We've got three ready-meal customers who still put finished sushi on boards by hand, and they want a robot that does it in view of visitors, with something that looks and grips like a cook's hand. So: a robot arm with a five-fingered hand, about 100 a year. It picks up pieces of up to 60 g without squashing them, so no more than about 2 N of squeeze, and sets them down within 2 mm of the mark, straight or leaning, facing any way.

The arm should reach 900 mm from shoulder to wrist and carry 2 kg at its flange, the hand included. The flange has to be ISO 9409-1-31.5-4-M5 so that customers can fit their own tools. The big joints should manage 250°/s, and the waist must turn at least 300° to serve belts on both sides. It stands on our existing stand: four M12 bolts on a 290 mm square, two 10 mm dowels 230 mm apart, centred on the line between two of the bolts, and no more than 65 kg. The arm gets hosed down every shift, so IP67, with food-grade grease. Whatever touches food has to come off for washing without tools. The site has 200 V three-phase and compressed air; the controller cabinet and valves are a separate job.

I'd like to build it for about €20,000 in parts and labour. We're a machine shop that works with a local jobbing foundry. We can cut gear teeth but can't grind them after hardening, and no single pattern or mould should cost more than €10,000.

---

**What a 60 g piece asks of a 2 kg arm**

The food is light; the reach makes the load. With the arm stretched out level I estimate 14 kg of upper arm at 175 mm, 7 kg of elbow at 350, 4 kg of forearm at 620, 1.5 kg of wrist at 900 and the 2 kg load at 1,025. That is 10.8 kg m, or 106 N m at the shoulder; I design for 110. The elbow sees about 32 N m.

Placing within 2 mm is the harder demand. At 900 mm, every 0.1° of play is 1.6 mm.

**Six axes, with the weight kept back**

A piece that leans and faces any way needs all six freedoms. A five-axis arm is cheaper, but it can't choose the hand's lean and heading freely at every spot. I use waist, shoulder, elbow, forearm roll, wrist bend and flange roll, with links of 350 and 550 mm.

The wrist motors could sit at the wrist. Two of them weigh 1.5 kg, and moving them from elbow to wrist adds 1.5 × 9.81 × 0.55 = 8 N m at the shoulder, besides taking live wires into the wettest place. So all three stand in the elbow. One gear turns the forearm itself, and two nested tubes inside it drive bend and flange roll through mitre gears. The price is a differential: the controller must correct bend for roll, and flange roll for both.

The shoulder and elbow drives share the upper arm. Shoulder motors in the turret would unload the joint, but would need gear seats in a third piece, besides the waist's top ring and the upper arm.

**Taking out play without ground teeth**

Bought zero-backlash reducers for three big joints would eat into the €20,000, and we can't grind teeth ourselves. Hardened teeth left as they come from the quench must be cut thin. My second stage has 0.18 mm of backlash at a 62 mm radius, which is 2.6 mm at full reach. With the wrist's own play on top, one motor per joint would overrun the 4 mm band that ±2 mm allows.

Instead, two 400 W motors drive each big joint and are biased against each other. Each goes through 12:84 and 12:124 teeth, 72:1 together. Two times 0.92 N m, times 72, at 95% gives 126 N m rated, against 110. At such loads both motors pull the same way, and gravity keeps the teeth in contact. Acceleration at full stretch uses the peak, which the amplifiers limit to 250 N m. At 320°/s the motors turn at 3,860 rpm, inside their 4,000. The two 1.5 N m brakes hold 217 N m; one alone holds 108, just short of my 110. If one fails, the stretched arm could sink, so the gate has a lock that holds without power, and the controller opens it only once it has set the upper arm upright; the shoulder then carries no more than the elbow's 32 N m.

The same motor, gears and 55 by 120 by 15 mm crossed roller bearing serve waist, shoulder and elbow. One such bearing takes force and tilt together, and leaves a hole for a cable guide of 35 mm bore.

**Wrist torques**

The 2 kg load, 60 mm beyond the flange, asks 2 × 9.81 × 0.125 = 2.5 N m of the bend axis, rated 8. With its 95 mm sideways offset it asks 3.1 N m of the forearm roll, rated 12. Flange roll is rated 2 N m; the load 30 mm off its axis asks 0.6. The 100 W gear motors could give more, and are limited to what gearheads and tubes bear.

**A hand that can't squeeze hard**

Small electric servos in the fingers would need force sensing to stay under 2 N, and sealing against water. Air muscles yield by nature and weigh about a gram each. I use 22 in opposed pairs: two pairs for each finger, three for the thumb. They pull 0.5 mm polyethylene tendons over polycarbonate bones.

In the pinch a muscle gives about 21 N, and 19 after friction. On a 5.5 mm arm that is 0.10 N m, or 1.2 N at a fingertip 87 mm away; the thumb reaches about 1.5 N. The middle joints' extensors need 11.2 mm of stroke. Their muscles have 86 mm of braid and shorten by 15%, 12.9 mm, so the manifold is stepped to give them, and the other muscles in its two back rows, 10 mm more length than the front ones.

A 1.3 mm silicone glove covers the skeleton. It is stretched over a ring and peels off once the knitted cuff is pulled back.

**What 100 a year means for the pieces**

At this number a die-casting tool breaks the €10,000 limit and never pays. The housings are sand-cast in A356, which asks for draft, one core each and machined seats. Gear plates, hubs and motor cases are 6061, turned or milled. In each gear plate, the seats that set gear centres are cut in one set-up.

The output gears, pinion shafts and motor shafts are hobbed in 16MnCr5 and case-hardened. The wheels and wrist gears are 42CrMo4 with induction-hardened teeth. The elbow's cap is spun, flat covers are laser-cut, and the glove is pressed round a former between two halves and three slides.

Bearings, seals, brakes, encoders, motor windings, wrist gear motors and muscles are bought.

**Keeping water out and grease in**

V-rings seal the outside of the big joints, the forearm roll and the wrist bend, and a shaft seal the flange. Covers lie on gaskets, and round joints have O-rings. The base has a purge fitting for dry air. The gear rooms of the three main drives and the elbow have grease inlets and outlets.

**Wires inside, air outside**

The harness runs through the hollow joints. It twists along the waist's axis, and winds a loop round the shoulder and elbow axes inside slippery plastic hoods. No wire passes the wrist.

Twenty-two 4 mm air tubes can't follow, as the inner drive tube has a 6.5 mm bore. They run outside in a 23 mm sleeve, tied to upper arm, elbow and hand, with slack for the joints' travel.

**Building and servicing it**

The six main motors are built on the bench. The waist drive goes together on its top ring and drops into the base as one unit. Upper arm, elbow and forearm follow. The drive tubes slide in from behind, and their mitre gears are shimmed in the open. The wrist is built aside and meshed through its open cover holes. Harness, grease and covers come next, and the hand last. Each muscle unscrews singly, and a screw in its end resets a stretched tendon without a new knot.

**Check against the brief**

- Reach 900 mm: met, 350 + 550.
- 2 kg at the flange: the motors' torque is enough on estimated masses, 126 N m rated against 110; to be confirmed by weighing. Not shown yet is that the 12-tooth pinions last, with 2 kN on each at the peak, and that the motors stay cool enough in the closed arm. Both have to be worked out.
- 250°/s: met by the gearing, 300 at the waist and 320 at shoulder and elbow.
- Waist 300°: the drive turns 360°; whether the air sleeve follows to both ends has to be tried.
- Flange and stand: met, with four M5 on a 31.5 mm circle round a 20 mm pilot, and in the foot four 13.5 mm holes on a 290 mm square and two 10 mm dowel holes 230 mm apart, centred between two bolts.
- 65 kg: met on the estimate, 55.5 kg with hand and adapter.
- Within 2 mm: not met yet, and still to be tested. The wrist has no second motor to take out its play. Backlash in gearheads, spur gears and mitres lets the fingertips move up to 2.5 mm at the bend axis, 1.4 mm at the forearm roll and about 1 mm at the flange roll if the load reverses. Through the differential, the roll's play also bends the wrist, by another 1.4 mm, and the bend's play turns the flange, by another 0.5. At worst that is √(3.9² + 1.4²) + 1.5 = 5.6 mm, over the 4 mm band, and the fingers, which yield and have no position sensors, add to it. The roll and bend gears must be split, with springs that turn their halves against each other; springs and tooth widths have to be worked out, and the elbow may grow longer. What is left, mostly from 0.1 mm of backlash in each pair of mitres, is about 1.3 mm at the bend axis and 1.2 at the flange roll, 2.5 mm in all. That leaves 1.5 mm for the fingers and the arm's own give, which have to be measured.
- Straight or leaning, facing any way: six axes allow it; to be tested with the air sleeve on.
- 60 g at under 2 N: to be tested. At 1.5 N the skin needs a friction of 0.2 at rest, and more in motion. Straighter fingers press harder, so the air pressure may have to come down.
- IP67: not met yet for the arm, and still to be tested. V-rings keep out spray, but immersion is their weak point. Each needs a radial shaft seal behind it, which costs room and friction. The hand is only wiped clean, so it must be covered or taken off while the arm is hosed; the buyer has yet to say whether that will do.
- Food-grade grease: met; we pack the gears with it, and the bought gearheads and bearings are ordered with it.
- Washing without tools: met, the glove peels off.
- Like a cook's hand: it has five jointed fingers and a flesh-coloured skin with nails; the buyer must judge look and grip on a first sample.
- 200 V and air: met; the muscles need 0.2 MPa.
- €20,000: not costed. One drive used three times, unground teeth and sand castings serve it.
- €10,000 for a pattern or mould: not costed. The glove's mould, with its three slides, is the one to watch.

Two more weak spots. If the elbow turned 200° each way, I estimate that its harness would flex as if bent to 14 mm, where I'd like 24, and would wear. It carries 200 V through a hosed arm, so the controller keeps the elbow to 400 × 14/24 = 233°, from 98° backward to 135° forward. With the upper arm leaned 30° forward, a fold of 138° would bring the hand's sleeve rest against the base. Leaned 40°, it can touch within the 135°, so the controller must also limit the two angles together. The price is that the elbow folds fully to neither side, and the wrist comes no nearer to the shoulder than 391 mm. And the air sleeve's loop can hang as low as the fingertips when the forearm is level and the hand points straight down, so paths must be planned round it.

The model that follows doesn't have the split gears or the added shaft seals yet. I won't release it until these are settled, and with them the paths round the sleeve, the pinions' life, the motors' heat and both costings.

design.py (build123d, millimetres) builds the pieces and their assembly, and ends with product, the parts list, where each made piece names the folder of its shop programs. Its other words: bodies: what moves as one, the first standing still; joins: how the copies of a body hold; joints: a tree, each at 0 in the pose drawn; couples: gears, screws, belts and cables; followers: pushed along until they touch; cables: drawn only; order: each copy with the way it comes from, and how far; show: about six seconds of the product at work; stands: false if it is held, hung or bolted down; mounted: what a wall, door or bench holds; limbs: a latch, tab or flap that bends as part of its piece; yearly: how many are made in a year; spec: the ratings, loads, sizes and flows of such a product; drives: what moves each axis; tools: tool points with their payload; harnesses: wires and cables with their ends, holds and runs, cut to length. Part 1 of 5:

FILE: design.py
"""Six-axis food-picking arm (2 kg, 900 mm reach) with a five-fingered air-muscle hand."""

import math
from collections import defaultdict, namedtuple
from functools import cache

from build123d import *


Gear = namedtuple("Gear", "module teeth shift thinning")
Holes = namedtuple("Holes", "face spots d depth kind through sink", defaults=("drill", True, 0))
Lid = namedtuple("Lid", "slant height shift length width elliptic flange rim inset angles")
Ring = namedtuple("Ring", "bore outside width inner_pcd outer_pcd count screw")
Tube = namedtuple("Tube", "stock bore journal seat start end rear front")
Digit = namedtuple("Digit", "pin turn bones tip bends radii root")
Link = namedtuple("Link", "body parent at bone bend limit")

# ---------------------------------------------------------------- Axes
SHOULDER_Z, UPPER_ARM, FOREARM, WRIST_OFFSET, FLANGE_REACH = 440, 350, 550, 95, 65
POSE = {"J1": 7, "J2": 30, "J3": 89, "J4": 50, "J5": 15, "J6": 15}  # from the arm standing straight up
SWING = {"J1": (-180, 180), "J2": (-115, 115), "J3": (-98, 135), "J4": (-190, 190), "J5": (-150, 150), "J6": (-270, 270)}  # from there; J3 has 233 in all, to spare its harness
SPEED = {"J1": 300, "J2": 320, "J3": 320, "J4": 360, "J5": 360, "J6": 1200}

# ---------------------------------------------------------------- Shop standards
LEAD, BREAK = -0.5, -0.3  # third value of a corner: negative is a chamfer, positive a radius
PLAY, PRESS, BOND = 0.03, 0.02, 0.05  # pilots (on the radius), press fits, glue lines
JOURNAL_FIT, SEAT_FIT, PIN_FIT = 0.005, 0.012, 0.02  # on the diameter: k5 and M7 for ball bearings, and holes that grip a cross pin or slip over a dowel
DRAFT = math.tan(math.radians(1.2))
PITCH = {2: 0.4, 2.5: 0.45, 3: 0.5, 4: 0.7, 5: 0.8, 6: 1, 8: 1.25, 10: 1.5}
CLEAR = {2: 2.4, 2.5: 2.9, 3: 3.4, 4: 4.5, 5: 5.5, 6: 6.6, 10: 11, 12: 13.5}
CAP_HEAD = {2: 3.8, 2.5: 4.5, 3: 5.5, 4: 7, 5: 8.5}
SUNK_HEAD, SUNK = {3: 6.92, 5: 11.4}, 0.1  # countersinks for ISO 10642, and how far a head lies under the face
HEX_HEAD = {3: (5.5, 2), 4: (7, 2.8), 5: (8, 3.5), 6: (10, 4), 8: (13, 5.3), 10: (16, 6.4)}
BALL_BEARINGS = {"698": (8, 19, 6, 11.5), "6000": (10, 26, 8, 15.1), "6801": (12, 21, 5, 14.9),
                 "6805": (25, 37, 7, 28.8), "6901": (12, 24, 6, 15.8), "6902": (15, 28, 7, 19.2)}
NEEDLE_CUP = (8, 12, 8)  # HK0808
CLOSED_CUP, CUP_DEPTH = (10, 14, 10), 8.4  # BK1010, and its depth inside
WAVE_WASHERS, WAVE_GAP, FLOAT_FIT = {"698": (14, 18.5), "6801": (16, 20.5), "6805": (30, 36.5)}, 1, 0.01  # behind an outer ring that floats
JOURNALS = {size: hole + JOURNAL_FIT for size, (hole, *_) in BALL_BEARINGS.items()}
SEATS = {size: outside - SEAT_FIT for size, (_, outside, *_) in BALL_BEARINGS.items()}
FLOATING = {size: outside + FLOAT_FIT for size, (_, outside, *_) in BALL_BEARINGS.items()}
GASKET, GASKET_GAP, THIN_GASKET, THIN_GAP, SHEET = 1, 0.8, 0.5, 0.4, 2  # a gasket is squeezed by a fifth
TOOTHED_WASHER, EARTH_NUT, TIE_FLOOR = (4.3, 8, 0.5), (4, 7, 3.2), 3
CORD, GROOVE_WIDTH, GROOVE_DEPTH = 1.5, 2, 1.15  # an O-ring between two faces is squeezed 23%
DOG_POINT = (3.5, 2.5)  # ISO 4028 M5: diameter and length
KEY, KEY_IN_SHAFT, KEY_IN_HUB = 3, 1.8, 1.4  # DIN 6885 3 x 3

# ---------------------------------------------------------------- Main drive, the same at J1, J2 and J3
# Two motors, each through two spur stages onto one hollow gear, 72:1. z runs from the driven link to the motors.
# The teeth are hobbed thin, for they run as the quench leaves them: the first stage has 0.1 of backlash, which bears 0.14 of error in its centres,
# and the second 0.18, which bears 0.25. The two motors are biased against each other, so the joint has no play.
MOTOR_PINION, WHEEL = Gear(0.8, 12, 0.4, 0.04), Gear(0.8, 84, -0.4, 0.06)
PINION, OUTPUT_GEAR = Gear(1, 12, 0.4, 0.04), Gear(1, 124, -0.4, 0.14)
MAIN_RING = Ring(55, 120, 15, 65, 105, 8, 5)
RING_OUT, RING_IN, FLOOR_Z, WHEEL_Z, LEDGE_Z, PLATE_Z = -14, 1, 10, 25, 34, 43
WHEEL_WIDTH, WHEEL_BORE, JOURNAL, KEY_LENGTH = 8, JOURNALS["6000"] - PRESS, JOURNALS["698"], 7
GEAR_SPIGOT, GEAR_WEB_Z, GEAR_FACE, GEAR_ROOM_R, BASE_ROOM_R, SEAT_Z = MAIN_RING.bore - FLOAT_FIT, 15, (11.5, 24.5), 63.5, 67.5, 1
GUIDE_D, GUIDE_BORE, GUIDE_COLLAR, CABLE_BORE, GUIDE_SEAL = 40, 35, 50, 42, (40, 47, 4)
SHAFT_X, MOTOR_LEAN, BASE_MOTOR_LEAN = 35, 9, 135
PLATE_HALF, PLATE_END, ROOM_HALF, ROOM_END, BASE_PLATE_R = 73, 147, 70, 133, 109
PLATE_SEAT, PLATE_RELIEF, RELIEF_D, SHAFT_ROOM = 7.7, 8, 18, 0.2  # blind seats that slide over the bearings; each pinion shaft has so much room at either end
DOWEL_HOLE, DOWEL_DEPTH, DOWEL_SLOT = 4 + PIN_FIT, 6, 5  # in the gear plates; the slot takes up the error in the distance of the waist's two dowels
TIE_Y, ARM_EARTH, WAIST_EARTH, GREASE_PLUGS = 138, (25, 140), (-60, -65), [(-40, 30), (30, -40)]

# ---------------------------------------------------------------- Main motor, 65 mm square face, 40 mm pilot
MOTOR_SQUARE, MOTOR_CORNER_D, MOTOR_PILOT, MOTOR_PCD, MOTOR_SEAL = 65, 86, 40, 76, (12, 16, 3)
STATOR_D, STATOR_BORE, STATOR_Z, STATOR_TOP, LUG_WIDTH, LUG_Z, LUG_Y = 62, 45, 45, 71, 14, 60, 40  # 0.92 N m is 15 kPa of shear on the rotor
SHIELD_Z, BRAKE_Z, ENCODER_Z, MOTOR_TOP, BRAKE_D, ENCODER_D, BRAKE_PCD, ENCODER_PCD = 73, 79, 92, 99, 56, 48, 46, 41
SHAFT_FLAT, BOLT_SINK, BRAKE_SINK, BRAKE_SOCKET_Y, ENCODER_SOCKET_Y, ENCODER_PILOT = 3.5, 2.5, 4, 30, 28, 28

# ---------------------------------------------------------------- Base
FOOT, FOOT_HEIGHT, FOOT_HOLES = (340, 340), 18, (145, 145)  # for four M12 bolts and two 10 mm dowels
BOX = [(90, -149), (157, -103), (157, 103), (90, 149), (-90, 149), (-149, 62), (-149, -62), (-90, -149)]
BOX_TOP, BOX_FRONT, BOX_SIDE, PAD_Z, WINDOW_Z = 178, 147, 155, 26, 102
FRONT_PANEL, SIDE_PANEL, PANEL_RIM, PANEL_WALL, PANEL_SHEET = (178, 140), (202, 146), 18, 12, 3
DRUM_R, DRUM_FOOT_R, DRUM_TOP, LID_R, LID_Z, LID_PILOT_R, LID_BOLT_R = 135, 139, 285, 130, 275, 110, 119
LID_BOLTS, JACK_SCREWS = (51, 82, 98, 129, 231, 262, 278, 309), (245, 295)
LID_RING, LID_RING_Z, LID_GROOVE = (216.5, 2), 269, (108.45, 2.7)  # O-ring, and the radius and width of its groove
J1_DRIVE_Z, J1_SEAL_Z, GREASE_ANGLE = 297, 314, 232
OUTLET_ANGLE, BASE_FLOOR, FLOOR_EARTH, BRACKET_TURN = 90, 16, (85, 30), 110
BIG_SEAL, MID_SEAL, SMALL_SEAL = (142, 157, 9), (118, 131, 8), (86, 95, 7)  # bore, outside, height
BIG_RIM, MID_RIM, SMALL_RIM = (seal[1] / 2 + 4 for seal in (BIG_SEAL, MID_SEAL, SMALL_SEAL))  # the faces that their lips run on
BOARD, BOARD_HOLES, BOARD_THICKNESS, SPACER, STANDOFF_D = (120, 80), (55, 35), 1.6, 10, 4.2
HOLDER_HOLES = [(21.7, -2), (21.7, -26)]  # of the cell holder
POWER_SOCKET, SIGNAL_SOCKET, PURGE_SPOT, EARTH_SPOT = (-35, -25), (30, -25), (70, 44), (68, -40)
SOCKET_GASKETS = {"Power socket": (40, 46), "Signal socket": (25, 30), "Purge fitting": (12, 17)}
BRACKET_X, BRACKET_HEIGHT, BRACKET_TIE, BRACKET_WIDTH, BRACKET_SHEET, BRACKET_SCREWS = 8, 76, 70, 20, 3, [(44, 0), (54, 0)]

# ---------------------------------------------------------------- Turret and upper arm
TURRET_NECK_R, TURRET_BARREL_R, TURRET_WALL, TURRET_FOOT, TURRET_FACE, TURRET_BLEND = 79, 86, 8, -117, 80, 10
TURRET_LID = Lid(55, 19, 17, 222, 152, True, 13, 17, 7, (22.5, 67.5))
# The turret's thin lid and the base's two panels are each screwed down hard on eight bosses, and squeeze a soft sponge gasket by a third between them
SPONGE, LID_BOSS_D, LID_BOSS = 3, 8, 2
TURRET_EARTH = (46, 26)
ARM_X, ARM_R, ARM_WALL, ARM_RIM_Z, COVER_TOP, COVER_ROOF = 95, (86, 78), 4.5, 63, 104, 3.5
ARM_SCREW_INSET, ARM_BOSS_R, J2_SEAL_Z = 5.5, 4.5, -6
SLEEVE_TIES = [(35, 15, -55), (35, 130, 10)]  # on the arm's back: from its rim, along it, and turned
DOMES = [(12, 66, 19), (340, 60, 17)]  # place along the arm, radius, height
COVER_EARTH, COVER_BOSS = (40, 175), (12, 10)  # a boss under the cover's roof for its earth lead: spot, diameter and height
HOOD = [(0, 108.5), (30, 108.5, 40), (58, 91, 12), (61, PLATE_Z)]  # inside of the hood in which the harness coils, from crown to rim
HOOD_WALL, HOOD_RIM_R, HOOD_EAR_R, HOOD_SCREW, HOOD_GATE = 1.5, 64, 7, (56, 43), (36, 26)
ELBOW_LUG = ((0, -75), (22, 22), -2, 13)  # spot, size, from, to; it runs down to the arm's face so that the pattern draws

# ---------------------------------------------------------------- Elbow and forearm; z runs along the forearm
ELBOW_R, ELBOW_FRONT, ELBOW_BACK, ELBOW_HUB_R, ELBOW_FACE, ELBOW_BLEND = 67, 68, -68, 64, 73, 3
ELBOW_ROOM_R, ELBOW_GEAR_R, CAP_SPIGOT, CAP_END, CAP_ROUND = 62, 50, 16, -162, 36
ZERO_LUG = [(29, 25), (29, 65.3, 3), (0, 66), (-29, 65.3, 3), (-29, 25)]
CAP_SCREWS, CAP_SCREW_Z, CAP_RING_Z = (60, 180, 300), -79.5, -73  # the cap meets the O-ring last, and its holes never do
ELBOW_SLEEVE_TIE = (74, 27, 100)  # angle, height, and turned
PRY_ANGLES, PRY_NOTCH, CAP_LEAD = (165, 285), (10, 1.5), 0.8
CAP_SHEET, CAP_BORE = 3, 130  # the cap is spun thick, and its rim is then bored to H8 for the O-ring
WELD_STUD = (10, 5.5, 1)  # ISO 13918 PT M4, for the earth lead inside the cap's crown: length, and its flange's diameter and height
ROLL_RING, BEND_RING = Ring(35, 95, 15, 45, 83, 8, 4), Ring(25, 80, 12, 35, 67, 6, 3)
WRIST_PINION, WRIST_FACE = Gear(1, 18, 0, 0.04), 8  # 0.12 of backlash a mesh, which bears 0.16 of error in its centres
WRIST_GEARS = {axis: Gear(1, teeth, 0, 0.08) for axis, teeth in (("J4", 58), ("J5", 52), ("J6", 46))}  # each pinion passes the gears behind its own
GEAR_Z = {"J4": 36, "J5": 19, "J6": 10}
PLUG_ANGLE, PLUG_Z, PLUG_SPOT_FACE = 200, (14, 33), (16, 2)
SET_SCREW_Z, ROLL_RING_TURN, TWIST_HUB_R, CROSS_PIN = 31, 7.5, 9, 3
WRIST_MOTOR_AT = {"J4": 60, "J5": 180, "J6": 300}
MOTOR_PLATE_Z, MOTOR_PLATE, WRIST_MOTOR, WRIST_MOTOR_PILOT, WRIST_MOTOR_PCD = -5, 6, (40, 124), 30, 46
MOTOR_PLATE_R, MOTOR_PLATE_RIM, MOTOR_PLATE_RECESS, SILL_RING, SILL_PCD, SILL_DOWEL, SILL_DOWEL_GRIP = ELBOW_ROOM_R - 0.2, 4, 96, 102, 114, 6, 10
WRIST_SHAFT, WRIST_SHAFT_LENGTH, WRIST_SOCKET_Z, PINION_WAY, PILOT_DEPTH = 10, 23, -100, 22, 2.5
ROOT_Z, ROOT_FLANGE, ROOT_R, ROOT_PCD, ROOT_PILOT_R = 76, 8, 63, 100, 33
TUBE_D, TUBE_WALL, TUBE_Z, TUBE_END, TUBE_BOND = 65, 3, 116, 470, 0.15
FOREARM_RING, FLANGE_RING = 77, 44  # bores of the O-rings at both ends of the forearm, and under flange cap and motors
# Drive tubes: stock, bore, journal, gear seat, from, to, and the two bearings' places
OUTER_TUBE, INNER_TUBE = Tube(25.4, 21, 25, 24.98, 26, 502, (36, 43), (485, 492)), Tube(12.5, 6.5, 12, 11.98, 2, 538, (19, 24), (513, 519))
O_RINGS = {"Base O-ring": LID_RING, "Cap O-ring": (127.5, CORD), "Forearm O-ring": (FOREARM_RING, CORD), "Flange O-ring": (FLANGE_RING, CORD),
           "Motor plate O-ring": (SILL_RING, CORD)}

# ---------------------------------------------------------------- Wrist; sizes count from where its axes cross
COLLAR_R, COLLAR_FACE, SLEEVE_R, SLEEVE_END, COLLAR_PCD = 50, -72, 38, -112, 87
WRIST_NECK_R, WRIST_BARREL_R, WRIST_ROOM_R, BEND_SEAL_X, BEND_RING_X = 45, 46.5, 37, 46, 40
WRIST_LID, BODY_LID = Lid(52, 21, 0, 117, 88, False, 8, 10, 5, (36,)), Lid(45, 17, 0, 100, 76, False, 10.5, 10, 5, (36,))
BEND_LUG, WRIST_BLEND = ((-35.5, 18), (8, 16), 33, 53), 6
BODY_NECK_R, BODY_BARREL_R, BODY_FACE, BODY_SQUARE, CAP_THICKNESS, CAP_BOSS_R, CAP_HOLES = 41, 39, 45, 80, 7, 19, 31
BIG_MITRE, SMALL_MITRE, BIG_MITRE_WIDTH, SMALL_MITRE_WIDTH = Gear(1.5, 40, 0, 0.05), Gear(1.5, 20, 0, 0.05), 8, 5.5
MITRE_STUB, MITRE_WEB, MITRE_HUB_R, MITRE_FRONT, MITRE_SCREW, MITRE_BACK, MITRE_KEY = 0.3, 8, 11, 12, 20.5, 24, 10
# Each of the six mitre gears has one of these behind it, ground at fitting within 0.4 of this size until its mesh has 0.1 of backlash
MITRE_SHIM, MITRE_SPACER, MITRE_WASHER = 1, (12.1, 15, 7), (12.1, 15, 1)
MITRE_SPIGOT = BEND_RING.bore - FLOAT_FIT
TOOL_D, TOOL_PCD, TOOL_PILOT, TOOL_BEARINGS = 40, 31.5, 20, (29, 40)  # ISO 9409-1-31.5-4-M5

# ---------------------------------------------------------------- Hand; z runs to the fingers, y to its back, x to the thumb
ADAPTER_R, ADAPTER_FLOOR, ADAPTER_TOP, ADAPTER_SCREW_Z, ADAPTER_SCREWS = 39.8, 4, 12, 7.5, (0, 90, 180)
MANIFOLD_R, MANIFOLD_HALF, MANIFOLD_Y, MANIFOLD_FOOT, MANIFOLD_TOP, MANIFOLD_TAIL = 35, 22, (-17, 11), 11, 26, 5
HAND_KEY, PORT_Z, PORT_STEP, STEM, AIR_WAY, AIR_TUBE, NIPPLE = (0, 19), 20.5, 4.5, 3, 2.5, 4, (4.5, 2.5, 7)  # nipple: hexagon, its height, length
MUSCLE_PITCH, MUSCLE_ROW, MUSCLE_Y, FERRULE = 7.5, 6.5, -2, 4
MUSCLE_D, MUSCLE_LENGTH, MUSCLE_STROKE = 6.9, 84, 0.15  # blown up; and the share of its braid by which it shortens and still pulls 9 N
MANIFOLD_STEP, MANIFOLD_STEP_Y = 10, -2.5  # the two rows at the back stand lower, and their muscles are so much longer
ADJUSTER, ADJUSTER_HEX, ADJUSTER_HEAD, ADJUSTER_NUT, ADJUSTER_BORE = (2, 8), 4, 1.4, 1, 0.7  # a vented M2 screw and its lock nut in each muscle's end
ADJUSTER_OUT, PALM_BAY = 3, (45, 3)  # the screw as first set, of 4 mm travel, and the room for its head behind the palm
POSTS, POST_HEX, POST_STUD, POST_LENGTHS, WRIST_RING_SHEET = [(26, -9), (26, 5)], 5.5, 6, (70, 30), 3
PALM_HALF, PALM_WALL, PALM_Y, PALM_STEP, KNUCKLE_WALL, THUMB_SEAT, THUMB_TAB = 29.5, 7, (-9, 9.5), (30, 5), 5.5, 5, (10, 7)
BONE_WIDTH, BONE_HEIGHT, RUNG_HEIGHT, TONGUE, FORK, CORD_SLOT, PIN, PIN_PLAY = 12, 7.5, 11.6, 7, 7.1, 2.6, 2, 0.03
HEEL, RUNG, TIP_PAD, KNUCKLE_EAR, KNUCKLE_SCREW = 4, (6.5, 9.5), (15.7, 4.8), 8, 5.75  # from a pin, and from the bone's middle
TENDON, EYE, EYE_X, EYE_Y, MIDDLE_EYE, PALM_EYE, BELL_MOUTH = 0.5, 1, 2.2, 4.3, 2.2, 1.5, 1.5
END_JOINT_SHARE, GLOVE_WALL, GLOVE_STRETCH, GLOVE_BEAD = 0.7, 1.3, 0.5, 14.5
BONES = {"Long bone": 44, "Short bone": 31, "Middle bone": 24}
FINGER_RANGE, THUMB_RANGES, SPLAY, FINGER_PITCH, MIDDLE_PIN = 80, (50, 50, 60), -16, 22, (2, 6.5, 166)
RING_PIN = tuple((Pos(MIDDLE_PIN) * Rot(0, SPLAY, 0) * Pos(-FINGER_PITCH, 0, 0)).position)
# Each digit: its first pin, how that is turned, its first two bones, the length of its tip, and how far its joints are bent;
# then the glove's radius at its root in the palm, at each joint and under the nail, and where that root lies from the pin.
DIGITS = {"thumb": Digit((15, -27.5, 132), (-90, 180, 0), ("Middle bone", "Short bone"), 28, (38, 14, 10), (18.5, 17, 11.8, 9.8, 8.4), (14, -21)),
          "index": Digit((24, 1.5, 162), (0, -7, 0), ("Long bone", "Middle bone"), 23, (26, 15), (9, 13, 10, 8.8, 7.4), (-1, -20)),
          "middle": Digit(MIDDLE_PIN, (0, SPLAY, 0), ("Long bone", "Middle bone"), 23, (16, 20), (14, 13, 10, 8.8, 7.4), (-2, -20)),
          "ring": Digit(RING_PIN, (0, SPLAY, 0), ("Long bone", "Middle bone"), 23, (40, 60), (12, 12.5, 10, 8.8, 7.4), (-2, -20)),
          "little": Digit((-36, -2, 146.5), (0, SPLAY, 0), ("Short bone", "Middle bone"), 23, (46, 60), (8, 12, 9.8, 8.8, 7.2), (-2, -20))}
# Row and column of each digit's muscles, extensor and flexor in turn, from its first joint on
MUSCLES = {"thumb": [(0, 3), (1, 4), (0, 5), (1, 2), (0, 1), (1, 0)], "index": [(3, 4), (2, 5), (3, 2), (2, 3)], "middle": [(3, 0), (0, -1), (2, 1), (2, -1)],
           "ring": [(1, -2), (0, -3), (3, -2), (2, -3)], "little": [(1, -4), (0, -5), (3, -4), (2, -5)]}
HAND_OPEN = -16  # at each first joint, to let go
# The box round each digit of the glove, in the glove's own frame
GLOVE_DIGITS = {"thumb": [(36, -95, 100), (95, -33, 188)], "little": [(-10, -75, 144), (15.6, 22, 184)], "ring": [(15.6, -70, 163), (37, 25, 210)],
                "middle": [(37, -60, 163), (59, 25, 245)], "index": [(59, -70, 146), (95, 25, 235)]}
GLOVE_WEB = ((14, 18), (-20, 20), (159, 171))  # the skin is solid between little and ring finger, so that the tool draws off its former
# The palm of the glove: z, x from, x to, y of the palm, y of the back
PALM_ROWS = [(58, -36, 36.5, -27, 25), (67, -35.5, 36, -26.5, 24.5), (76, -35, 35.5, -26, 24), (85, -34.5, 35, -25.5, 23.5),
             (94, -34, 34.5, -25, 23), (103, -33.5, 34, -25, 22.5), (112, -35, 34.5, -27, 22), (122, -39.5, 36, -28, 21.5),
             (132, -44, 38, -26.5, 21), (142, -46, 38.5, -23.5, 20.5), (151, -43, 37.5, -20.5, 19.5),
             (159, -36, 35, -17.5, 17.5), (166, -29, 32, -14.5, 14.5), (172, -23, 28, -11.5, 10), (176, -18, 23, -8, 4)]
PALM_MID, GLOVE_RINGS, NAIL = -5, 36, (10, 13, 0.45)  # nail: width, length, depth of its flat
# Cuff: z, half width, half height
CUFF_ROWS, CUFF_CLOTH = [(-12, 41, 41), (18, 41, 41), (60, 41, 39), (100, 41, 31)], 2
# The air tubes run straight off their barbs, bend on 14 mm or more through a slot in the cuff, and gather into their sleeve over the rest
SLEEVE_D, CUFF_EYE_D, CUFF_EYE_ZS, CUFF_EYE_SPREAD, SLEEVE_NOTCH = 23, 30, (11, 28), 8, 44
REST_WIDTH, REST_SHEET, REST_START, REST_SCREW, REST_KNEE, REST_SLANT, REST_LEG = 17, 3, 22, 31, 44, 50, 18
REST_RISER, REST_STEEP = 21, 75  # it first rises close to the cuff, and so passes the collar when the wrist is bent right back
REST_CROOK, REST_TIE, REST_HEAD, REST_NOTCH = 35, 12, 18, (5, 3)  # its head is crooked, and sends the sleeve off to the little finger's side
HAND_CLOCK = 72  # the hand is turned on the flange so that J6 winds the sleeve as far one way as the other, and it can be short


# ================================================================ Helpers
def polar(r, angle):
    return r * math.cos(math.radians(angle)), r * math.sin(math.radians(angle))


def circle_of(pcd, count, start=0):
    return [polar(pcd / 2, start + 360 * k / count) for k in range(count)]


def both_sides(*spots):
    return [(side * x, y) for x, y in spots for side in (1, -1)]


def corners(x, y):
    return both_sides((x, y), (x, -y))


def above(z, on=Plane.XY):
    """The face at z that looks along the plane's normal."""
    return on.offset(z)


def below(z, on=Plane.XY):
    """The face at z that looks the other way; x is kept."""
    return Plane(on.offset(z).origin, on.x_dir, -on.z_dir)


def radial(r, angle, z):
    """The face that touches a barrel of radius r at that angle and height."""
    return Plane((*polar(r, angle), z), (0, 0, 1), (*polar(1, angle), 0))


def outline(points):
    """A closed run of corners as lines (start, end) and arcs (start, middle, end)."""
    runs = []
    for before, (x, y, *size), after in zip([points[-1], *points], points, [*points[1:], points[0]]):
        here = complex(x, y)
        back, on = ((way := complex(*p[:2]) - here) / abs(way) for p in (before, after))
        if not size:
            runs.append([here])
        elif size[0] < 0:
            runs.append([here - back * size[0], here - on * size[0]])
        else:
            half = math.asin(abs(back - on) / 2)
            leg, rise = size[0] / math.tan(half), size[0] / math.sin(half) - size[0]
            runs.append([here + back * leg, here + (back + on) / abs(back + on) * rise, here + on * leg])
    edges = []
    for run, following in zip(runs, [*runs[1:], runs[0]]):
        edges += [edge for edge in (run, [run[-1], following[0]]) if abs(edge[0] - edge[-1]) > 1e-6]
    return [[(p.real, p.imag) for p in edge] for edge in edges]


def figure(points):
    with BuildSketch() as sketch:
        with BuildLine():
            for edge in outline(points):
                Line(*edge) if len(edge) == 2 else ThreePointArc(*edge)
        make_face()
    face = sketch.face()
    return face if face.normal_at().Z > 0 else -face


def turned(profile, on=Plane.XY, mode=Mode.ADD):
    """Revolves corners (radius, z) about the plane's normal."""
    revolve(Plane(on.origin, on.x_dir, -on.y_dir) * figure(profile), Axis(on.origin, on.z_dir), mode=mode)


def prism(sketch, z0, z1, on=Plane.XY, mode=Mode.ADD):
    extrude(on.offset(z0) * sketch, z1 - z0, on.z_dir, mode=mode)


def rounds(d, z0, z1, spots=((0, 0),), on=Plane.XY, mode=Mode.ADD):
    with Locations(*[on.location * Pos(x, y, (z0 + z1) / 2) for x, y in spots]):
        Cylinder(d / 2, abs(z1 - z0), mode=mode)


def bore(d, z0, z1, spots=((0, 0),), on=Plane.XY):
    rounds(d, z0, z1, spots, on, Mode.SUBTRACT)


def block(xs, ys, zs, mode=Mode.ADD):
    with Locations(tuple(sum(span) / 2 for span in (xs, ys, zs))):
        Box(*(abs(b - a) for a, b in (xs, ys, zs)), mode=mode)


def panel(width, height, r):
    return figure([(x * width / 2, y * height / 2, r) for x, y in ((1, -1), (1, 1), (-1, 1), (-1, -1))])


def drilled_depth(holes):
    """How deep the full diameter of the drill goes in a blind hole."""
    return holes.depth + {"tap": 3 * PITCH.get(holes.d, 0), "ream": 1}.get(holes.kind, 0)


def drill_size(holes):
    return holes.d - {"tap": PITCH.get(holes.d, 0), "ream": 0.2}.get(holes.kind, 0)


def drill(*patterns):
    """Drilled, tapped, reamed, countersunk and flat-bottomed holes."""
    for holes in patterns:
        for spot in holes.spots if holes.sink else ():
            turned([(0, 0.3), (holes.sink / 2 + 0.3, 0.3), (0, -holes.sink / 2)], Plane(holes.face.location * Pos(*spot)), Mode.SUBTRACT)
        if not holes.through and holes.kind == "drill":
            for spot in holes.spots:
                turned([(0, 0), (holes.d / 2, 0), (holes.d / 2, -holes.depth), (0, -holes.depth - 0.3 * holes.d)], Plane(holes.face.location * Pos(*spot)), Mode.SUBTRACT)
            continue
        bore(holes.d, -holes.depth, 0, holes.spots, holes.face)
        if not holes.through and holes.kind in ("tap", "ream"):
            bore(drill_size(holes), -drilled_depth(holes), 0, holes.spots, holes.face)


def tip_r(gear):
    return gear.module * (gear.teeth / 2 + 1 + gear.shift)


def centres(a, b):
    return a.module * (a.teeth + b.teeth) / 2


def flank(gear, over=0.0, stub=0.0):
    """Radius and half angle of an involute tooth at its root, and at three places up its flank."""
    pressure, pitch_r = math.radians(20), gear.module * gear.teeth / 2
    base, root, tip = pitch_r * math.cos(pressure), tip_r(gear) - 2.25 * gear.module + stub, tip_r(gear) - stub + over
    thickness = gear.module * (math.pi / 2 + 2 * gear.shift * math.tan(pressure)) - gear.thinning
    start, rows = max(base, root), []
    for r in (root, start, (start + tip) / 2, tip):
        roll = math.acos(min(base / r, 1))
        rows.append((r, math.degrees(thickness / 2 / pitch_r + math.tan(pressure) - pressure - math.tan(roll) + roll)))
    return rows


def cut_teeth(gear, z0, z1):
    """Cuts the gaps into a turned blank; one tooth stands on +x."""
    rows, step = flank(gear, 0.05), 360 / gear.teeth
    left, right = [polar(r, half) for r, half in rows], [polar(r, step - half) for r, half in rows]
    with BuildSketch(Plane.XY.offset(z0)) as gap:
        with BuildLine():
            for side in (left, right):
                ThreePointArc(*side[1:])
                if rows[1][0] > rows[0][0]:
                    Line(*side[:2])
            Line(left[0], right[0])
            Polyline(left[-1], polar(rows[-1][0] + 0.5, step / 2), right[-1])
        make_face()
    cutter = extrude(gap.sketch, z1 - z0, (0, 0, 1), mode=Mode.PRIVATE)
    with PolarLocations(0, gear.teeth):
        add(cutter, mode=Mode.SUBTRACT)


def meshed(gear, angle, mate, towards):
    """The angle at which a mate, lying in that direction, has a gap for the gear's tooth."""
    return towards + 180 + 180 / mate.teeth + (towards - angle) * gear.teeth / mate.teeth


def inner_spots(ring):
    return circle_of(ring.inner_pcd, ring.count, 180 / ring.count)


def outer_spots(ring):
    return circle_of(ring.outer_pcd, ring.count, 180 / ring.count)


def seat(d, depth, face, lead=LEAD):
    """A bored seat with its lead-in."""
    turned([(0, 0), (d / 2 - lead, 0), (d / 2, lead), (d / 2, -depth), (0, -depth)], face, Mode.SUBTRACT)


def face_groove(ring, face):
    """For an O-ring of that bore."""
    turned([(ring / 2 + r, z) for r, z in ((0, 0), (0, -GROOVE_DEPTH), (GROOVE_WIDTH, -GROOVE_DEPTH), (GROOVE_WIDTH, 0))], face, Mode.SUBTRACT)


def outside_groove(r, width, z):
    turned([(r + x, z + side * width / 2) for x, side in ((0, -1), (4, -1), (4, 1), (0, 1))], mode=Mode.SUBTRACT)


def cross_hole(r, z, grips=False):
    """Through a hub or shaft of that radius; the hub grips the pin."""
    return Holes(radial(r, 0, z), [(0, 0)], CROSS_PIN - grips * PIN_FIT, 2 * r, "ream")


def lug(spot, size, z0, z1, on):
    """A cast pad against which an axis is set to its zero."""
    loft([on.location * Pos(*spot, z) * panel(*(side + (z1 - z) / 6 for side in size), 2) for z in (z0, z1)])


def pilot(r, z, length):
    """Corners of a centring spigot on the face at z, from the face to the axis."""
    return [(r - PLAY, z), (r - PLAY, z + length, LEAD), (0, z + length)]


# ================================================================ Main drive
SHAFT_Y = math.sqrt(centres(PINION, OUTPUT_GEAR) ** 2 - SHAFT_X ** 2)
SHAFTS = both_sides((SHAFT_X, SHAFT_Y))
RING_DOWEL = [(MAIN_RING.inner_pcd / 2, 0)]
PLATE_SCREWS, PLATE_DOWELS = both_sides((68.5, 20), (50, 140), (48.5, -48.5)), both_sides((69, 29))
SILL_Z, UPPER_BEARING_Z = LEDGE_Z - THIN_GAP, LEDGE_Z - 0.5
BASE_PLATE_SCREWS = [polar(102, a) for a in (90, 200, 245, 295, 340)]
BASE_PLATE_DOWELS = both_sides((102, 0))


def flipped(spots):
    """The same spots, seen from the other face."""
    return [(x, -y) for x, y in spots]


def motor_places(lean):
    """Each motor's spot and turn; lean is its direction from the pinion shaft, counted outward from +y."""
    dx, dy = polar(centres(MOTOR_PINION, WHEEL), 90 - lean)
    turn = 0 if lean == MOTOR_LEAN else -150
    return [((side * (SHAFT_X + dx), SHAFT_Y + dy), side * turn) for side in (1, -1)]


def motor_spots(lean):
    return [spot for spot, _ in motor_places(lean)]


def plate_holes(lean, screws, dowels, mounts):
    top, thickness = above(PLATE_Z), PLATE_Z - LEDGE_Z
    bolts = [(x + u, y + v) for (x, y), turn in motor_places(lean) for u, v in circle_of(MOTOR_PCD, 4, 45 + turn)]
    return [Holes(top, screws, CLEAR[4], thickness), Holes(below(LEDGE_Z), flipped(dowels), DOWEL_HOLE, DOWEL_DEPTH, "ream", False),
            Holes(top, bolts + mounts, 4, thickness, "tap")]


ARM_PLATE_HOLES = [*plate_holes(MOTOR_LEAN, PLATE_SCREWS, PLATE_DOWELS, [(0, TIE_Y), ARM_EARTH, *both_sides(HOOD_SCREW)]),
                   Holes(above(PLATE_Z), GREASE_PLUGS, 6, PLATE_Z - LEDGE_Z, "tap")]  # grease inlet and outlet
BASE_PLATE_HOLES = plate_holes(BASE_MOTOR_LEAN, BASE_PLATE_SCREWS, BASE_PLATE_DOWELS[:1], [WAIST_EARTH])


def plate_seats(lean):
    bore(GUIDE_SEAL[1], LEDGE_Z, PLATE_Z)
    bore(MOTOR_PILOT, LEDGE_Z, PLATE_Z, motor_spots(lean))
    bore(FLOATING["6000"], LEDGE_Z, LEDGE_Z + PLATE_SEAT, SHAFTS)
    bore(RELIEF_D, LEDGE_Z, LEDGE_Z + PLATE_RELIEF, SHAFTS)
    for spot in motor_spots(lean):
        face_groove(FLANGE_RING, Plane((*spot, PLATE_Z)))


def arm_plate_outline():
    with BuildSketch() as sketch:
        add(figure([(PLATE_HALF, -PLATE_HALF, PLATE_HALF), (PLATE_HALF, PLATE_END, 8),
                    (-PLATE_HALF, PLATE_END, 8), (-PLATE_HALF, -PLATE_HALF, PLATE_HALF)]))
        with PolarLocations(ARM_R[1] + 8, 3, 180, 270):
            Circle(18.5, mode=Mode.SUBTRACT)  # clears the cover's screw bosses
    return sketch.sketch


def make_arm_gear_plate():
    with BuildPart() as part:
        prism(arm_plate_outline(), LEDGE_Z, PLATE_Z)
        plate_seats(MOTOR_LEAN)
        drill(*ARM_PLATE_HOLES)
    return part.part


def dowel_slot():
    """It points at the other dowel, which centres the plate."""
    with BuildSketch() as sketch:
        with Locations(BASE_PLATE_DOWELS[1]):
            SlotOverall(DOWEL_SLOT, DOWEL_HOLE)
    return sketch.sketch


def make_base_gear_plate():
    with BuildPart() as part:
        rounds(2 * BASE_PLATE_R, LEDGE_Z, PLATE_Z)
        plate_seats(BASE_MOTOR_LEAN)
        prism(dowel_slot(), LEDGE_Z, LEDGE_Z + DOWEL_DEPTH, mode=Mode.SUBTRACT)
        drill(*BASE_PLATE_HOLES)
    return part.part


def housing_holes(on, screws, dowels):
    """What a main drive needs of its housing: threads for bearing and gear plate, and dowel holes."""
    return [Holes(below(RING_IN, on), outer_spots(MAIN_RING), 5, FLOOR_Z - RING_IN, "tap"),
            Holes(above(SILL_Z, on), screws, 4, 10, "tap", False), Holes(above(SILL_Z, on), dowels, 4, 6, "ream", False)]


CUP_SEAT = CLOSED_CUP[1] - PRESS


def pinion_seats(on):
    bore(CUP_SEAT, SEAT_Z, FLOOR_Z, SHAFTS, on)


def output_gear_profile(stock=0.0):
    tip, spigot, hole, (z0, z1) = tip_r(OUTPUT_GEAR), GEAR_SPIGOT / 2 + stock, GUIDE_D / 2 - stock, GEAR_FACE
    return [(hole, RING_IN - 5, LEAD), (spigot, RING_IN - 5, LEAD), (spigot, RING_IN), (40, RING_IN, LEAD), (40, z0, 1),
            (tip, z0), (tip, z1), (54, z1, LEAD), (54, GEAR_WEB_Z, 2), (hole, GEAR_WEB_Z, LEAD)]


OUTPUT_GEAR_HOLES = [Holes(above(GEAR_WEB_Z), inner_spots(MAIN_RING), CLEAR[5], GEAR_WEB_Z - RING_IN),
                     Holes(above(GEAR_WEB_Z), RING_DOWEL, 5.2, GEAR_WEB_Z - RING_IN)]


def make_output_gear():
    with BuildPart() as part:
        turned(output_gear_profile())
        drill(*OUTPUT_GEAR_HOLES)
        cut_teeth(OUTPUT_GEAR, *GEAR_FACE)
    return part.part


# The shaft's foot is ground to h5 and slides into a needle cup, so nothing is pressed once the output gear is in; its ball bearing is pressed on at the bench.
SHAFT_FOOT, PINION_Z, SHAFT_TOP = SEAT_Z + CLOSED_CUP[2] - CUP_DEPTH + SHAFT_ROOM, GEAR_FACE[0], UPPER_BEARING_Z + BALL_BEARINGS["6000"][2]
KEY_Z = WHEEL_Z + WHEEL_WIDTH / 2 + 0.5


def pinion_shaft_profile(stock=0.0):
    foot, journal, tip = CLOSED_CUP[0] / 2 + stock, JOURNALS["6000"] / 2 + stock, tip_r(PINION)
    return [(0, SHAFT_FOOT), (foot, SHAFT_FOOT, LEAD), (foot, PINION_Z), (tip, PINION_Z), (tip, WHEEL_Z), (journal, WHEEL_Z),
            (journal, SHAFT_TOP, LEAD), (0, SHAFT_TOP)]


def key_outline(length=KEY_LENGTH):
    with BuildSketch() as sketch:
        SlotOverall(length, KEY)
    return sketch.sketch


KEY_SEAT = radial(WHEEL_BORE / 2 - KEY_IN_SHAFT, 0, KEY_Z)


def make_pinion_shaft():
    with BuildPart() as part:
        turned(pinion_shaft_profile())
        cut_teeth(PINION, PINION_Z, WHEEL_Z)
        prism(key_outline(), 0, KEY, KEY_SEAT, Mode.SUBTRACT)
    return part.part


def make_key(length):
    with BuildPart() as part:
        prism(key_outline(length), 0, KEY)
    return part.part


KEYWAY_TO = WHEEL_BORE / 2 + KEY_IN_HUB


def wheel_profile(stock=0.0):
    hole, top = WHEEL_BORE / 2 - stock, WHEEL_Z + WHEEL_WIDTH
    return [(hole, WHEEL_Z, LEAD), (tip_r(WHEEL), WHEEL_Z), (tip_r(WHEEL), top), (7.5, top), (7.5, UPPER_BEARING_Z), (hole, UPPER_BEARING_Z, BREAK)]


def make_wheel():
    with BuildPart() as part:
        turned(wheel_profile())
        block((0, KEYWAY_TO), (-KEY / 2, KEY / 2), (WHEEL_Z, LEDGE_Z), Mode.SUBTRACT)
        cut_teeth(WHEEL, WHEEL_Z, WHEEL_Z + WHEEL_WIDTH)
    return part.part


# Its collar is shut in between the gear and the gear plate.
GUIDE_PROFILE = [(GUIDE_BORE / 2, RING_OUT - 14, 1.5), (GUIDE_D / 2 + 2 * PRESS, RING_OUT - 14, LEAD), (GUIDE_D / 2 + 2 * PRESS, GEAR_WEB_Z),
                 (GUIDE_COLLAR / 2, GEAR_WEB_Z, LEAD), (GUIDE_COLLAR / 2, LEDGE_Z - 1, LEAD), (GUIDE_D / 2, LEDGE_Z - 1),
                 (GUIDE_D / 2, PLATE_Z - 0.5, LEAD), (GUIDE_BORE / 2, PLATE_Z - 0.5, 1.5)]


def make_cable_guide():
    with BuildPart() as part:
        turned(GUIDE_PROFILE)
    return part.part


BRACKET_END = BRACKET_SCREWS[-1][0] + 7
BRACKET_NOTCH = (5, 2)  # on both edges, for the cable tie


def make_cable_bracket():
    x, t, (width, depth) = BRACKET_X, BRACKET_SHEET, BRACKET_NOTCH
    with BuildPart() as part:
        prism(figure([(x, 0, 2 * t), (BRACKET_END, 0), (BRACKET_END, t), (x + t, t, t), (x + t, BRACKET_HEIGHT), (x, BRACKET_HEIGHT)]),
              -BRACKET_WIDTH / 2, BRACKET_WIDTH / 2, Plane.XZ)
        with Locations(*[(x, side * BRACKET_WIDTH / 2, BRACKET_TIE) for side in (1, -1)]):
            Box(3 * t, 2 * depth, width, mode=Mode.SUBTRACT)
        bore(CLEAR[4], 0, t, BRACKET_SCREWS)
    return part.part


# ================================================================ Main motor, 400 W
MOTOR_BOLTS, BRAKE_SCREWS, ENCODER_SCREWS = circle_of(MOTOR_PCD, 4, 45), circle_of(BRAKE_PCD, 3), circle_of(ENCODER_PCD, 3, 30)
MOTOR_SEAT_R, FRONT_BEARING_Z, REAR_BEARING_Z, SHIELD_TOP = SEATS["698"] / 2, STATOR_Z - 6, BRAKE_Z - 7 - WAVE_GAP, BRAKE_Z + 1
MOTOR_CASE_PROFILE = [(MOTOR_SEAL[1] / 2, LEDGE_Z + 1, BREAK), (MOTOR_PILOT / 2 - PLAY, LEDGE_Z + 1, LEAD), (MOTOR_PILOT / 2 - PLAY, PLATE_Z),
                      (MOTOR_CORNER_D / 2, PLATE_Z), (MOTOR_CORNER_D / 2, SHIELD_Z), (STATOR_D / 2, SHIELD_Z, BREAK),
                      (STATOR_D / 2, STATOR_Z), (MOTOR_SEAT_R, STATOR_Z, BREAK), (MOTOR_SEAT_R, FRONT_BEARING_Z), (MOTOR_SEAL[1] / 2, FRONT_BEARING_Z)]
MOTOR_CASE_HOLES = [Holes(above(SHIELD_Z), MOTOR_BOLTS, CLEAR[4], SHIELD_Z - PLATE_Z)]
# The rear bearing floats in the shield on a wave washer; a recess centres the brake.
SHIELD_PROFILE = [(FLOATING["698"] / 2, STATOR_TOP + 0.5, BREAK), (STATOR_D / 2 - PLAY, STATOR_TOP + 0.5, BREAK), (STATOR_D / 2 - PLAY, SHIELD_Z),
                  (MOTOR_CORNER_D / 2, SHIELD_Z), (MOTOR_CORNER_D / 2, SHIELD_TOP), (BRAKE_D / 2 + PLAY, SHIELD_TOP, BREAK), (BRAKE_D / 2 + PLAY, BRAKE_Z),
                  (7, BRAKE_Z), (7, BRAKE_Z - 1), (FLOATING["698"] / 2, BRAKE_Z - 1)]
SHIELD_HOLES = [Holes(above(SHIELD_TOP), MOTOR_BOLTS, CLEAR[4], SHIELD_TOP - SHIELD_Z),
                Holes(above(SHIELD_TOP), MOTOR_BOLTS, 7.5, SHIELD_TOP - BRAKE_Z + BOLT_SINK, "flat", False),
                Holes(above(BRAKE_Z), BRAKE_SCREWS, 3, BRAKE_Z - STATOR_TOP, "tap")]


def motor_square():
    return panel(MOTOR_SQUARE, MOTOR_SQUARE, 1)


def make_motor_case():
    with BuildPart() as part:
        turned(MOTOR_CASE_PROFILE)
        prism(motor_square(), LEDGE_Z, BRAKE_Z, mode=Mode.INTERSECT)
        block((-LUG_WIDTH / 2 - 0.5, LUG_WIDTH / 2 + 0.5), (0, LUG_Y), (LUG_Z - 0.5, SHIELD_Z), Mode.SUBTRACT)
        drill(*MOTOR_CASE_HOLES)
    return part.part


def make_motor_shield():
    with BuildPart() as part:
        turned(SHIELD_PROFILE)
        prism(motor_square(), LEDGE_Z, MOTOR_TOP, mode=Mode.INTERSECT)
        drill(*SHIELD_HOLES)
    return part.part


MOTOR_SHAFT_Z, SLEEVE_Z, MOTOR_SHAFT_TOP = WHEEL_Z - 0.5, WHEEL_Z + WHEEL_WIDTH + 0.5, MOTOR_TOP - 2


def motor_shaft_profile(stock=0.0):
    r = JOURNAL / 2 + stock
    return [(0, MOTOR_SHAFT_Z), (tip_r(MOTOR_PINION), MOTOR_SHAFT_Z), (tip_r(MOTOR_PINION), SLEEVE_Z),
            (r, SLEEVE_Z), (r, MOTOR_SHAFT_TOP, LEAD), (0, MOTOR_SHAFT_TOP)]


def seal_sleeve_profile(stock=0.0):
    hole, r = (JOURNAL + BOND) / 2 - stock, MOTOR_SEAL[0] / 2 + stock
    return [(hole, SLEEVE_Z, BREAK), (r, SLEEVE_Z, LEAD), (r, FRONT_BEARING_Z, LEAD), (hole, FRONT_BEARING_Z)]


def make_seal_sleeve():  # the shaft seal runs on it, between pinion and bearing
    with BuildPart() as part:
        turned(seal_sleeve_profile())
    return part.part


def make_motor_shaft():
    with BuildPart() as part:
        turned(motor_shaft_profile())
        cut_teeth(MOTOR_PINION, MOTOR_SHAFT_Z, SLEEVE_Z)
        block((SHAFT_FLAT, JOURNAL), (-JOURNAL, JOURNAL), (BRAKE_Z + 0.5, MOTOR_TOP), Mode.SUBTRACT)  # drives brake and encoder
    return part.part


def d_shape(d, flat):
    with BuildSketch() as sketch:
        Circle(d / 2)
        with Locations((flat + d / 2, 0)):
            Rectangle(d, d, mode=Mode.SUBTRACT)
    return sketch.sketch


def make_stator():
    with BuildPart() as part:
        r = STATOR_D / 2 - PRESS
        turned([(STATOR_BORE / 2, STATOR_Z), (r, STATOR_Z, -1), (r, STATOR_TOP, -1), (STATOR_BORE / 2, STATOR_TOP)])
        block((-LUG_WIDTH / 2, LUG_WIDTH / 2), (STATOR_D / 2 - 4, LUG_Y), (LUG_Z, STATOR_TOP))
        with Locations((0, 0, (STATOR_Z + STATOR_TOP) / 2)), PolarLocations(STATOR_BORE / 2, 12):
            Box(4, 2, STATOR_TOP - STATOR_Z, mode=Mode.SUBTRACT)
    return part.part


def make_rotor():
    with BuildPart() as part:
        rounds(STATOR_BORE - 1, STATOR_Z + 3, STATOR_TOP - 3)
        rounds(JOURNAL + 3, STATOR_Z, REAR_BEARING_Z)
        bore(JOURNAL + BOND, STATOR_Z, REAR_BEARING_Z)
    return part.part

def make_brake():
    with BuildPart() as part:
        turned([(18, BRAKE_Z), (BRAKE_D / 2, BRAKE_Z), (BRAKE_D / 2, ENCODER_Z, LEAD), (ENCODER_PILOT / 2 - PLAY, ENCODER_Z),
                (ENCODER_PILOT / 2 - PLAY, ENCODER_Z + 1.5, BREAK), (8, ENCODER_Z + 1.5), (8, BRAKE_Z + 3.2), (18, BRAKE_Z + 3.2)])
        block((-4, 4), (20, BRAKE_SOCKET_Y), (BRAKE_Z + 2, BRAKE_Z + 8))
        bore(CLEAR[3], BRAKE_Z, ENCODER_Z, BRAKE_SCREWS)
        bore(CAP_HEAD[3] + 0.5, ENCODER_Z - BRAKE_SINK, ENCODER_Z, BRAKE_SCREWS)
        bore(2.5, ENCODER_Z - 6, ENCODER_Z, ENCODER_SCREWS)
    return part.part


def make_brake_disc():
    with BuildPart() as part:
        rounds(34, BRAKE_Z + 0.5, BRAKE_Z + 3)
        rounds(14, BRAKE_Z + 0.5, BRAKE_Z + 9)
        prism(d_shape(JOURNAL + BOND, SHAFT_FLAT + PLAY), BRAKE_Z, MOTOR_TOP, mode=Mode.SUBTRACT)
    return part.part


def make_encoder():
    with BuildPart() as part:
        turned([(ENCODER_PILOT / 2, ENCODER_Z), (ENCODER_D / 2, ENCODER_Z), (ENCODER_D / 2, MOTOR_TOP, LEAD), (0, MOTOR_TOP),
                (0, MOTOR_TOP - 1.5), (ENCODER_PILOT / 2, MOTOR_TOP - 1.5)])
        block((-6, 6), (20, ENCODER_SOCKET_Y), (ENCODER_Z, MOTOR_TOP - 1))
        bore(CLEAR[2.5], ENCODER_Z, MOTOR_TOP, ENCODER_SCREWS)
        bore(5, ENCODER_Z + 2, MOTOR_TOP, ENCODER_SCREWS)
    return part.part


def make_encoder_disc():
    with BuildPart() as part:
        rounds(26, MOTOR_SHAFT_TOP - 1, MOTOR_SHAFT_TOP)
        rounds(12, ENCODER_Z - 1, MOTOR_SHAFT_TOP)
        prism(d_shape(JOURNAL + BOND, SHAFT_FLAT + PLAY), BRAKE_Z, MOTOR_TOP, mode=Mode.SUBTRACT)
    return part.part


# ================================================================ Base
FRONT_FACE = Plane((0, -BOX_FRONT, WINDOW_Z), (1, 0, 0), (0, -1, 0))
SIDE_FACE = Plane((BOX_SIDE, 0, WINDOW_Z), (0, 1, 0), (1, 0, 0))
LID_SPOTS, JACK_SPOTS = ([polar(LID_BOLT_R, a) for a in angles] for angles in (LID_BOLTS, JACK_SCREWS))


def panel_spots(size):
    x, y = (side / 2 - PANEL_RIM / 2 for side in size)
    return corners(x, y) + [(0, y), (0, -y), (x, 0), (-x, 0)]


def panel_pad():
    """The flat that is milled across a side of the box."""
    return Pos(0, PAD_Z - WINDOW_Z + 80) * panel(260, 160, 11)


def window(size):
    return panel(size[0] - 2 * PANEL_RIM, size[1] - 2 * PANEL_RIM, 12)


BASE_HOLES = {"foot": [Holes(below(0), corners(*FOOT_HOLES), CLEAR[12], FOOT_HEIGHT),
                       Holes(below(0), [(-145, 115), (-145, -115)], 10, FOOT_HEIGHT, "ream")],
              "top": [Holes(above(LID_Z), LID_SPOTS, 10, 17, "tap", False)],
              "front": [Holes(FRONT_FACE, panel_spots(FRONT_PANEL), 4, 7.4, "tap", False)],
              "side": [Holes(SIDE_FACE, panel_spots(SIDE_PANEL), 4, 7.4, "tap", False)]}


BASE_BRACKET = above(BASE_FLOOR).rotated((0, 0, BRACKET_TURN))
FLOOR_HOLES = [Holes(BASE_BRACKET, BRACKET_SCREWS, 4, 9, "tap", False), Holes(above(BASE_FLOOR), [FLOOR_EARTH], 4, 9, "tap", False)]


def box_section(z, size=1.0):
    grown = size + (BOX_TOP - z) * DRAFT / BOX_FRONT
    return Pos(0, 0, z) * figure([(x * grown, y * grown, 10) for x, y in BOX])


def base_body(stock=0.0):
    with BuildPart() as part:
        loft([box_section(FOOT_HEIGHT - 1), box_section(BOX_TOP)])
        fillet(part.edges().group_by(Axis.Z)[-1], 1.5)
        loft([Pos(0, 0, z) * panel(*(side - 2 * z * DRAFT for side in FOOT), 18) for z in (-stock, FOOT_HEIGHT)])
        turned([(0, BOX_TOP - 1), (DRUM_FOOT_R + 7.5, BOX_TOP - 1), (DRUM_FOOT_R, BOX_TOP + 3, 12), (DRUM_R, DRUM_TOP, 3), (0, DRUM_TOP)])
    return part.part


def base_room(stock=0.0):
    """The hollow of the base, up to the seat of the top ring"""
    wall = DRUM_R - 11
    with BuildPart() as part:
        loft([box_section(z, 0.915) for z in (BASE_FLOOR, BOX_TOP - 10)])
        for face in (FRONT_FACE, SIDE_FACE):
            split(bisect_by=face.offset(-PANEL_WALL), keep=Keep.BOTTOM)  # the panels' threads end blind
        fillet(part.edges().group_by(Axis.Z)[0], 5)
        turned([(0, BOX_TOP - 12), (wall + 3, BOX_TOP - 12), (wall, LID_Z - 36, 5), (LID_PILOT_R - stock, LID_Z - 22 + stock),
                (LID_PILOT_R - stock, LID_Z + stock), (LID_R - stock, LID_Z + stock), (LID_R - stock, DRUM_TOP + 1), (0, DRUM_TOP + 1)])
    return part.part


def make_base():
    with BuildPart() as part:
        add(base_body())
        add(base_room(), mode=Mode.SUBTRACT)
        for face, size in ((FRONT_FACE, FRONT_PANEL), (SIDE_FACE, SIDE_PANEL)):
            prism(panel_pad(), -LID_BOSS, 10, face, Mode.SUBTRACT)
            rounds(LID_BOSS_D, -LID_BOSS, 0, panel_spots(size), face)
            prism(window(size), -PANEL_WALL - 4, 0, face, Mode.SUBTRACT)
        seat(2 * LID_PILOT_R, 12, above(LID_Z), -0.8)
        for patterns in (*BASE_HOLES.values(), FLOOR_HOLES):
            drill(*patterns)
    return part.part


J1_DRIVE = Plane((0, 0, J1_DRIVE_Z), (-1, 0, 0), (0, 0, -1))
GREASE_PORTS = {angle: radial(96, angle, DRUM_TOP + 13) for angle in (GREASE_ANGLE, OUTLET_ANGLE)}
TOP_RING_PROFILE = [(BASE_ROOM_R, J1_DRIVE_Z - SILL_Z), (LID_PILOT_R - 5 * PLAY, J1_DRIVE_Z - SILL_Z, LEAD), (LID_PILOT_R - 5 * PLAY, LID_Z),
                    (LID_R - 0.3, LID_Z, LEAD), (LID_R - 0.3, DRUM_TOP, BREAK), (96, DRUM_TOP, 5), (91, J1_SEAL_Z, 12),
                    (BIG_SEAL[0] / 2, J1_SEAL_Z), (BIG_SEAL[0] / 2, J1_SEAL_Z + 8, -1), (MAIN_RING.outside / 2, J1_SEAL_Z + 8, -1),
                    (MAIN_RING.outside / 2, J1_DRIVE_Z - RING_IN), (47, J1_DRIVE_Z - RING_IN), (47, J1_DRIVE_Z - FLOOR_Z),
                    (BASE_ROOM_R, J1_DRIVE_Z - FLOOR_Z)]
TOP_RING_HOLES = [Holes(above(DRUM_TOP), LID_SPOTS, CLEAR[10], DRUM_TOP - LID_Z), Holes(above(DRUM_TOP), JACK_SPOTS, 5, DRUM_TOP - LID_Z, "tap"),
                  *housing_holes(J1_DRIVE, BASE_PLATE_SCREWS, BASE_PLATE_DOWELS)]
GREASE_HOLES = {angle: [Holes(port, [(0, 0)], 20, 4, "flat", False), Holes(port.offset(-4), [(0, 0)], 8, 12, "tap", False),
                        Holes(port.offset(-4), [(0, 0)], 4, 30, "drill", False),
                        Holes(below(J1_DRIVE_Z - FLOOR_Z), [polar(64.5, -angle)], 3, 11, "drill", False)] for angle, port in GREASE_PORTS.items()}
TOP_RING_POCKETS = [(71, WHEEL_Z - 1.5, SHAFTS), (16, WHEEL_Z - 1.5, motor_spots(BASE_MOTOR_LEAN)), (28, FLOOR_Z, SHAFTS)]


def make_top_ring():
    with BuildPart() as part:
        turned(TOP_RING_PROFILE)
        outside_groove(*LID_GROOVE, LID_RING_Z)
        for d, z, spots in TOP_RING_POCKETS:
            for spot in spots:
                bore(d, z, LEDGE_Z, [spot], J1_DRIVE)
        pinion_seats(J1_DRIVE)
        for patterns in (TOP_RING_HOLES, *GREASE_HOLES.values()):
            drill(*patterns)
    return part.part


def pierced(shape, *patterns):
    """A flat outline with round holes, each pattern a diameter and its spots."""
    with BuildSketch() as sketch:
        add(shape)
        for d, spots in patterns:
            with Locations(*spots):
                Circle(d / 2, mode=Mode.SUBTRACT)
    return sketch.sketch


def flat_piece(sketch, thickness):
    with BuildPart() as part:
        extrude(sketch, thickness, (0, 0, 1))
    return part.part


def make_base_plate_gasket():
    wheels, _, shafts = TOP_RING_POCKETS[0]
    return flat_piece(pierced(Circle(BASE_PLATE_R), (2 * BASE_ROOM_R, [(0, 0)]), *((wheels, [spot]) for spot in shafts),
                              (MOTOR_PILOT, motor_spots(BASE_MOTOR_LEAN)), (CLEAR[4], BASE_PLATE_SCREWS + BASE_PLATE_DOWELS)), THIN_GASKET)


def make_front_cover():
    return flat_piece(pierced(panel(*FRONT_PANEL, 9), (CLEAR[4], panel_spots(FRONT_PANEL)), (STANDOFF_D, corners(*BOARD_HOLES))), PANEL_SHEET)


def make_connector_plate():  # a pad round the earth bolt is masked from the paint on both faces
    return flat_piece(pierced(panel(*SIDE_PANEL, 9), (CLEAR[4], panel_spots(SIDE_PANEL) + [EARTH_SPOT]), (40.5, [POWER_SOCKET]),
                              (25.5, [SIGNAL_SOCKET]), (12.5, [PURGE_SPOT])), PANEL_SHEET)


def make_panel_gasket(size):
    return flat_piece(pierced(panel(*size, 9) - window(size), (LID_BOSS_D, panel_spots(size))), SPONGE)


def make_encoder_board():
    return flat_piece(pierced(panel(*BOARD, 3), (3.2, corners(*BOARD_HOLES)), (3.4, HOLDER_HOLES)), BOARD_THICKNESS)


# ================================================================ Mitred housings: turret, wrist housing, wrist body
# Each has a neck along -z, a barrel along -x, and a lid on the slant between them.
BARREL = Plane((0, 0, 0), (0, 0, 1), (-1, 0, 0))


def lid_face(lid):
    return Plane(Rot(0, lid.slant, 0) * Pos(lid.shift, 0, lid.height))


def lid_outline(lid, inset=0.0):
    with BuildSketch() as sketch:
        if lid.elliptic:
            Ellipse(lid.length / 2 - inset, lid.width / 2 - inset)
        else:
            SlotOverall(lid.length - 2 * inset, lid.width - 2 * inset)
    return sketch.sketch


def lid_spots(lid):
    a, b = lid.length / 2 - lid.inset, lid.width / 2 - lid.inset
    spots = [spot for x, y in (polar(1, angle) for angle in lid.angles) for spot in corners(a * x if lid.elliptic else a - b + b * x, b * y)]
    return spots if lid.elliptic else spots + [(0, b), (0, -b)]


def lid_holes(lid):
    return Holes(lid_face(lid), lid_spots(lid), 4, 7.1 if lid is TURRET_LID else 6.3, "tap", False)
